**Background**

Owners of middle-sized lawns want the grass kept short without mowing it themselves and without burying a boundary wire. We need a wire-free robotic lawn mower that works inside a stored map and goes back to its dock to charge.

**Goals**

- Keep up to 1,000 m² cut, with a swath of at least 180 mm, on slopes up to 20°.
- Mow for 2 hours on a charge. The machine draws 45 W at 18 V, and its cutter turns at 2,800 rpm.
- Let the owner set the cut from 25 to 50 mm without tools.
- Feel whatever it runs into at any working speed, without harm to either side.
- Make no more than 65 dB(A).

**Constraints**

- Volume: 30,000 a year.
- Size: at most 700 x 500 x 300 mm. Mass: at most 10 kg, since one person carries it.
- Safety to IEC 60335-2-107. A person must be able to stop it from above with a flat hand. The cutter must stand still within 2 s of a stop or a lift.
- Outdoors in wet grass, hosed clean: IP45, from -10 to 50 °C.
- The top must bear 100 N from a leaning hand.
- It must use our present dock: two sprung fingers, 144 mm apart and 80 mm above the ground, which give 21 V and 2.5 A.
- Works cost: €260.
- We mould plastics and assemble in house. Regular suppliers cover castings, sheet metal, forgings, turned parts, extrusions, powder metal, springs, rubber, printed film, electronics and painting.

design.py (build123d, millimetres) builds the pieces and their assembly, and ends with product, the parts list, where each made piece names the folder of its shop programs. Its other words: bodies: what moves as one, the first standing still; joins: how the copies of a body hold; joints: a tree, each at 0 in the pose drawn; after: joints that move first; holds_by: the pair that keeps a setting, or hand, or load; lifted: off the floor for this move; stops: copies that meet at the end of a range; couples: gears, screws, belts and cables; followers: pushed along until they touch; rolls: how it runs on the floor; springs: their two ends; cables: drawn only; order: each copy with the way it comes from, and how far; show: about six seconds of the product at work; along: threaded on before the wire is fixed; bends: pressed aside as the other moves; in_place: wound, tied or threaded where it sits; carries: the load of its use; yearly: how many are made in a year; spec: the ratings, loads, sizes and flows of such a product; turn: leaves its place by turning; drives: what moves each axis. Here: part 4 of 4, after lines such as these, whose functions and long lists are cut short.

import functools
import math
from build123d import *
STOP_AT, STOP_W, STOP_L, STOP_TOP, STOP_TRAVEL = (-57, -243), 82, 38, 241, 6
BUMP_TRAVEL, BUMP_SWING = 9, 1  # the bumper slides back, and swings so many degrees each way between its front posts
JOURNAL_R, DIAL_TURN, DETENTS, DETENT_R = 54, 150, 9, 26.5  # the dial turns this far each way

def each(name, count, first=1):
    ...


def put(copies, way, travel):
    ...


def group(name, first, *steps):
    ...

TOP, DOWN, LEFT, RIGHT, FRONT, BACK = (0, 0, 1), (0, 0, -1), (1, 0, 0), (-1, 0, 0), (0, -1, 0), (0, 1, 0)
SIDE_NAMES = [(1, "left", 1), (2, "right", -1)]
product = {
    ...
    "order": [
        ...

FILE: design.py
        *[step for k, side, way in SIDE_NAMES for step in (
            group(f"{side} drive", f"Motor mount-{k}", put([f"Bearing outer ring-{k}", f"Bearing inner ring-{k}"], (-way, 0, 0), 25), put([f"Gearmotor-{k}", f"Gearmotor shaft-{k}"], (-way, 0, 0), 60),
                  put(each("Gearmotor screw", 4, 4 * k - 3), (-way, 0, 0), 100), put(f"Shaft seal-{k}", (way, 0, 0), 35), put(f"Mount O-ring-{k}", (-way, 0, 0), 105)),
            put(f"@{side} drive", (way, 0, 0), 120), put(each("Mount screw", 4, 4 * k - 3), (way, 0, 0), 40),
            group(f"{side} caster wheel", f"Caster wheel-{k}", put(f"Wheel bush-{2 * k - 1}", LEFT, 12), put(f"Wheel bush-{2 * k}", RIGHT, 12)),
            group(f"{side} caster", f"Caster stem-{k}", put(f"Caster fork-{k}", DOWN, 20), put(f"Lift magnet-{k}", TOP, 10), put(f"@{side} caster wheel", DOWN, 55), put(f"Caster pin-{k}", LEFT, 50), put(f"Pin clip-{k}", TOP, 14)),
            put(f"@{side} caster", DOWN, 90), put(f"Stem clip-{k}", RIGHT, 12), put(f"Caster cap-{k}", TOP, 40))],
        put(["Main board-1", "Sensor board-1"], TOP, 40), put(each("Main board screw", 6) + each("Sensor board screw", 3), TOP, 40),
        put("Rim gasket-1", TOP, 70), put("Dial O-ring-1", TOP, 55),
        group("lid", "Chassis lid-1", put(["Keypad socket-1", "Navigation socket-1"], DOWN, 30), put(each("Socket nut", 2) + ["Vent-1"], TOP, 20)),
        put("@lid", TOP, 70), put(each("Lid screw", 12), TOP, 50),
        group("pod", "Hood pod-1", put(["Grommet-2", "Vent-2"], DOWN, 15), put("Navigation board-1", TOP, 45), put(each("Navigation board screw", 4), TOP, 45),
              put("Antenna-1", TOP, 30), put(each("Antenna screw", 4), TOP, 30), put("Pod gasket-1", TOP, 50)),
        group("stop yoke", "Stop yoke-1", put(each("Stop magnet", 2), DOWN, 10)),
        group("keypad cover", "Keypad cover-1", put(each("Grommet", 2, 3), DOWN, 15), put("Keypad gasket-1", TOP, 10)),
        group("top cover", "Top panel-1", put(["Display window-1", "Detent plunger-1", "Detent ball-1", "Rain sensor pad-1"], TOP, 20), put(["Overlay-1", *each("Rain electrode", 2)], TOP, 20),
              put(each("Rain terminal", 2), DOWN, 20), put(each("Electrode nut", 2), DOWN, 20),
              put("Dial-1", TOP, 20), put("Dial grip-1", TOP, 15), put("Dial retainer-1", DOWN, 20), put(each("Grip screw", 2), DOWN, 25),
              put(["Display-1", "Key mat-1"], DOWN, 35), put("Keypad board-1", DOWN, 20), put(each("Keypad screw", 4), DOWN, 25), put("@keypad cover", DOWN, 30), put(each("Keypad cover screw", 4), DOWN, 25),
              put(each("Stop spring", 2), TOP, 30), put("Stop bar-1", TOP, 30), put("@stop yoke", DOWN, 45), put(each("Stop screw", 2), DOWN, 45),
              put("@pod", DOWN, 70), put(each("Pod screw", 4), DOWN, 45), put("Shell-1", DOWN, 80), put(each("Panel screw", 8) + each("Pod foot screw", 2), DOWN, 70)),
        put(["Keypad plug-1", "Navigation plug-1"], TOP, 20), put("@top cover", TOP, 90), put(each("Shell screw", 8), DOWN, 150),
        put("Disc hub-1", DOWN, 25), {"put": ["Hub set screw-1"], "path": [[20, 0, 0], [0, 0, -70]]},
        put(each("Bumper spring", 2), FRONT, 40),
        group("bumper", "Bumper-1", put(each("Bump magnet", 2), TOP, 15), put("Warning label-1", FRONT, 10), put(["Noise label-1", "Rating label-1"], LEFT, 10)),
        {"put": ["@bumper"], "path": [[0, 0, -4.5], [0, -40, 0], [0, 0, -160]]}, put(each("Post washer", 4), DOWN, 110), put(each("Post screw", 4), DOWN, 120),
        *[step for k, side, way in SIDE_NAMES for step in (
            {"group": f"{side} wheel", "steps": [{"put": [f"Wheel centre-{k}"]}, {"put": [f"Tread-{k}"], "in_place": "poured"}]},
            put(f"Wheel hub-{k}", (way, 0, 0), 50), put(f"@{side} wheel", (way, 0, 0), 55), put(f"Wheel washer-{k}", (way, 0, 0), 30), put(f"Wheel screw-{k}", (way, 0, 0), 40), put(f"Hub cap-{k}", (way, 0, 0), 25))],
        put("Bellows-1", DOWN, 70), put("Bellows clamp ring-1", DOWN, 70), put(each("Clamp ring screw", 6), DOWN, 80), put("Blade guard-1", DOWN, 40), put(each("Guard screw", 4), DOWN, 40),
        group("disc", "Blade disc-1", put(each("Blade insert", 3), DOWN, 15), put(each("Blade", 3), DOWN, 10), put(each("Blade screw", 3), DOWN, 15)),
        put("@disc", DOWN, 30), put(each("Disc screw", 3) + ["Spindle washer-1"], DOWN, 25), put("Spindle screw-1", DOWN, 30),
        group("battery", "Battery-1", put("Battery foam-1", TOP, 10), put("Battery foam-2", DOWN, 10)),
        put("@battery", DOWN, 55), put("Hatch gasket-1", DOWN, 15), put("Battery hatch-1", DOWN, 15), put(each("Hatch screw", 6), DOWN, 25),
    ],
    "show": [
        {"move": {"height dial": DIAL_TURN}, "seconds": 1},
        {"move": {"height dial": -DIAL_TURN / 2}, "seconds": 1},
        {"move": {"blade disc": -720}, "seconds": 0.7},
        {"move": {"roll": 900, "blade disc": -3600}, "seconds": 2, "steady": True},
        {"move": {"bump.slide": BUMP_TRAVEL, "blade disc": -3960}, "seconds": 0.3},
        {"move": {"bump.slide": BUMP_TRAVEL / 2, "bump.turn": BUMP_SWING, "blade disc": -4320}, "seconds": 0.3},
        {"move": {"roll": 600, "bump.slide": 0, "bump.turn": 0, "blade disc": -5400, "left swivel.turn": 170, "right swivel.turn": 170}, "seconds": 1.2},
        {"move": {"stop": STOP_TRAVEL}, "seconds": 0.3},
        {"move": {"stop": 0}, "seconds": 0.3},
    ],
    "carries": [{"on": ["Top panel-1"], "newtons": 100}],
    "spec": {"size": [597, 424, 266], "grams": 9000, "volts": 18, "watts": 45, "ip": 45, "run_hours": 2, "use": "outdoor, wet", "celsius": [-10, 50], "rpm": 2800},
}
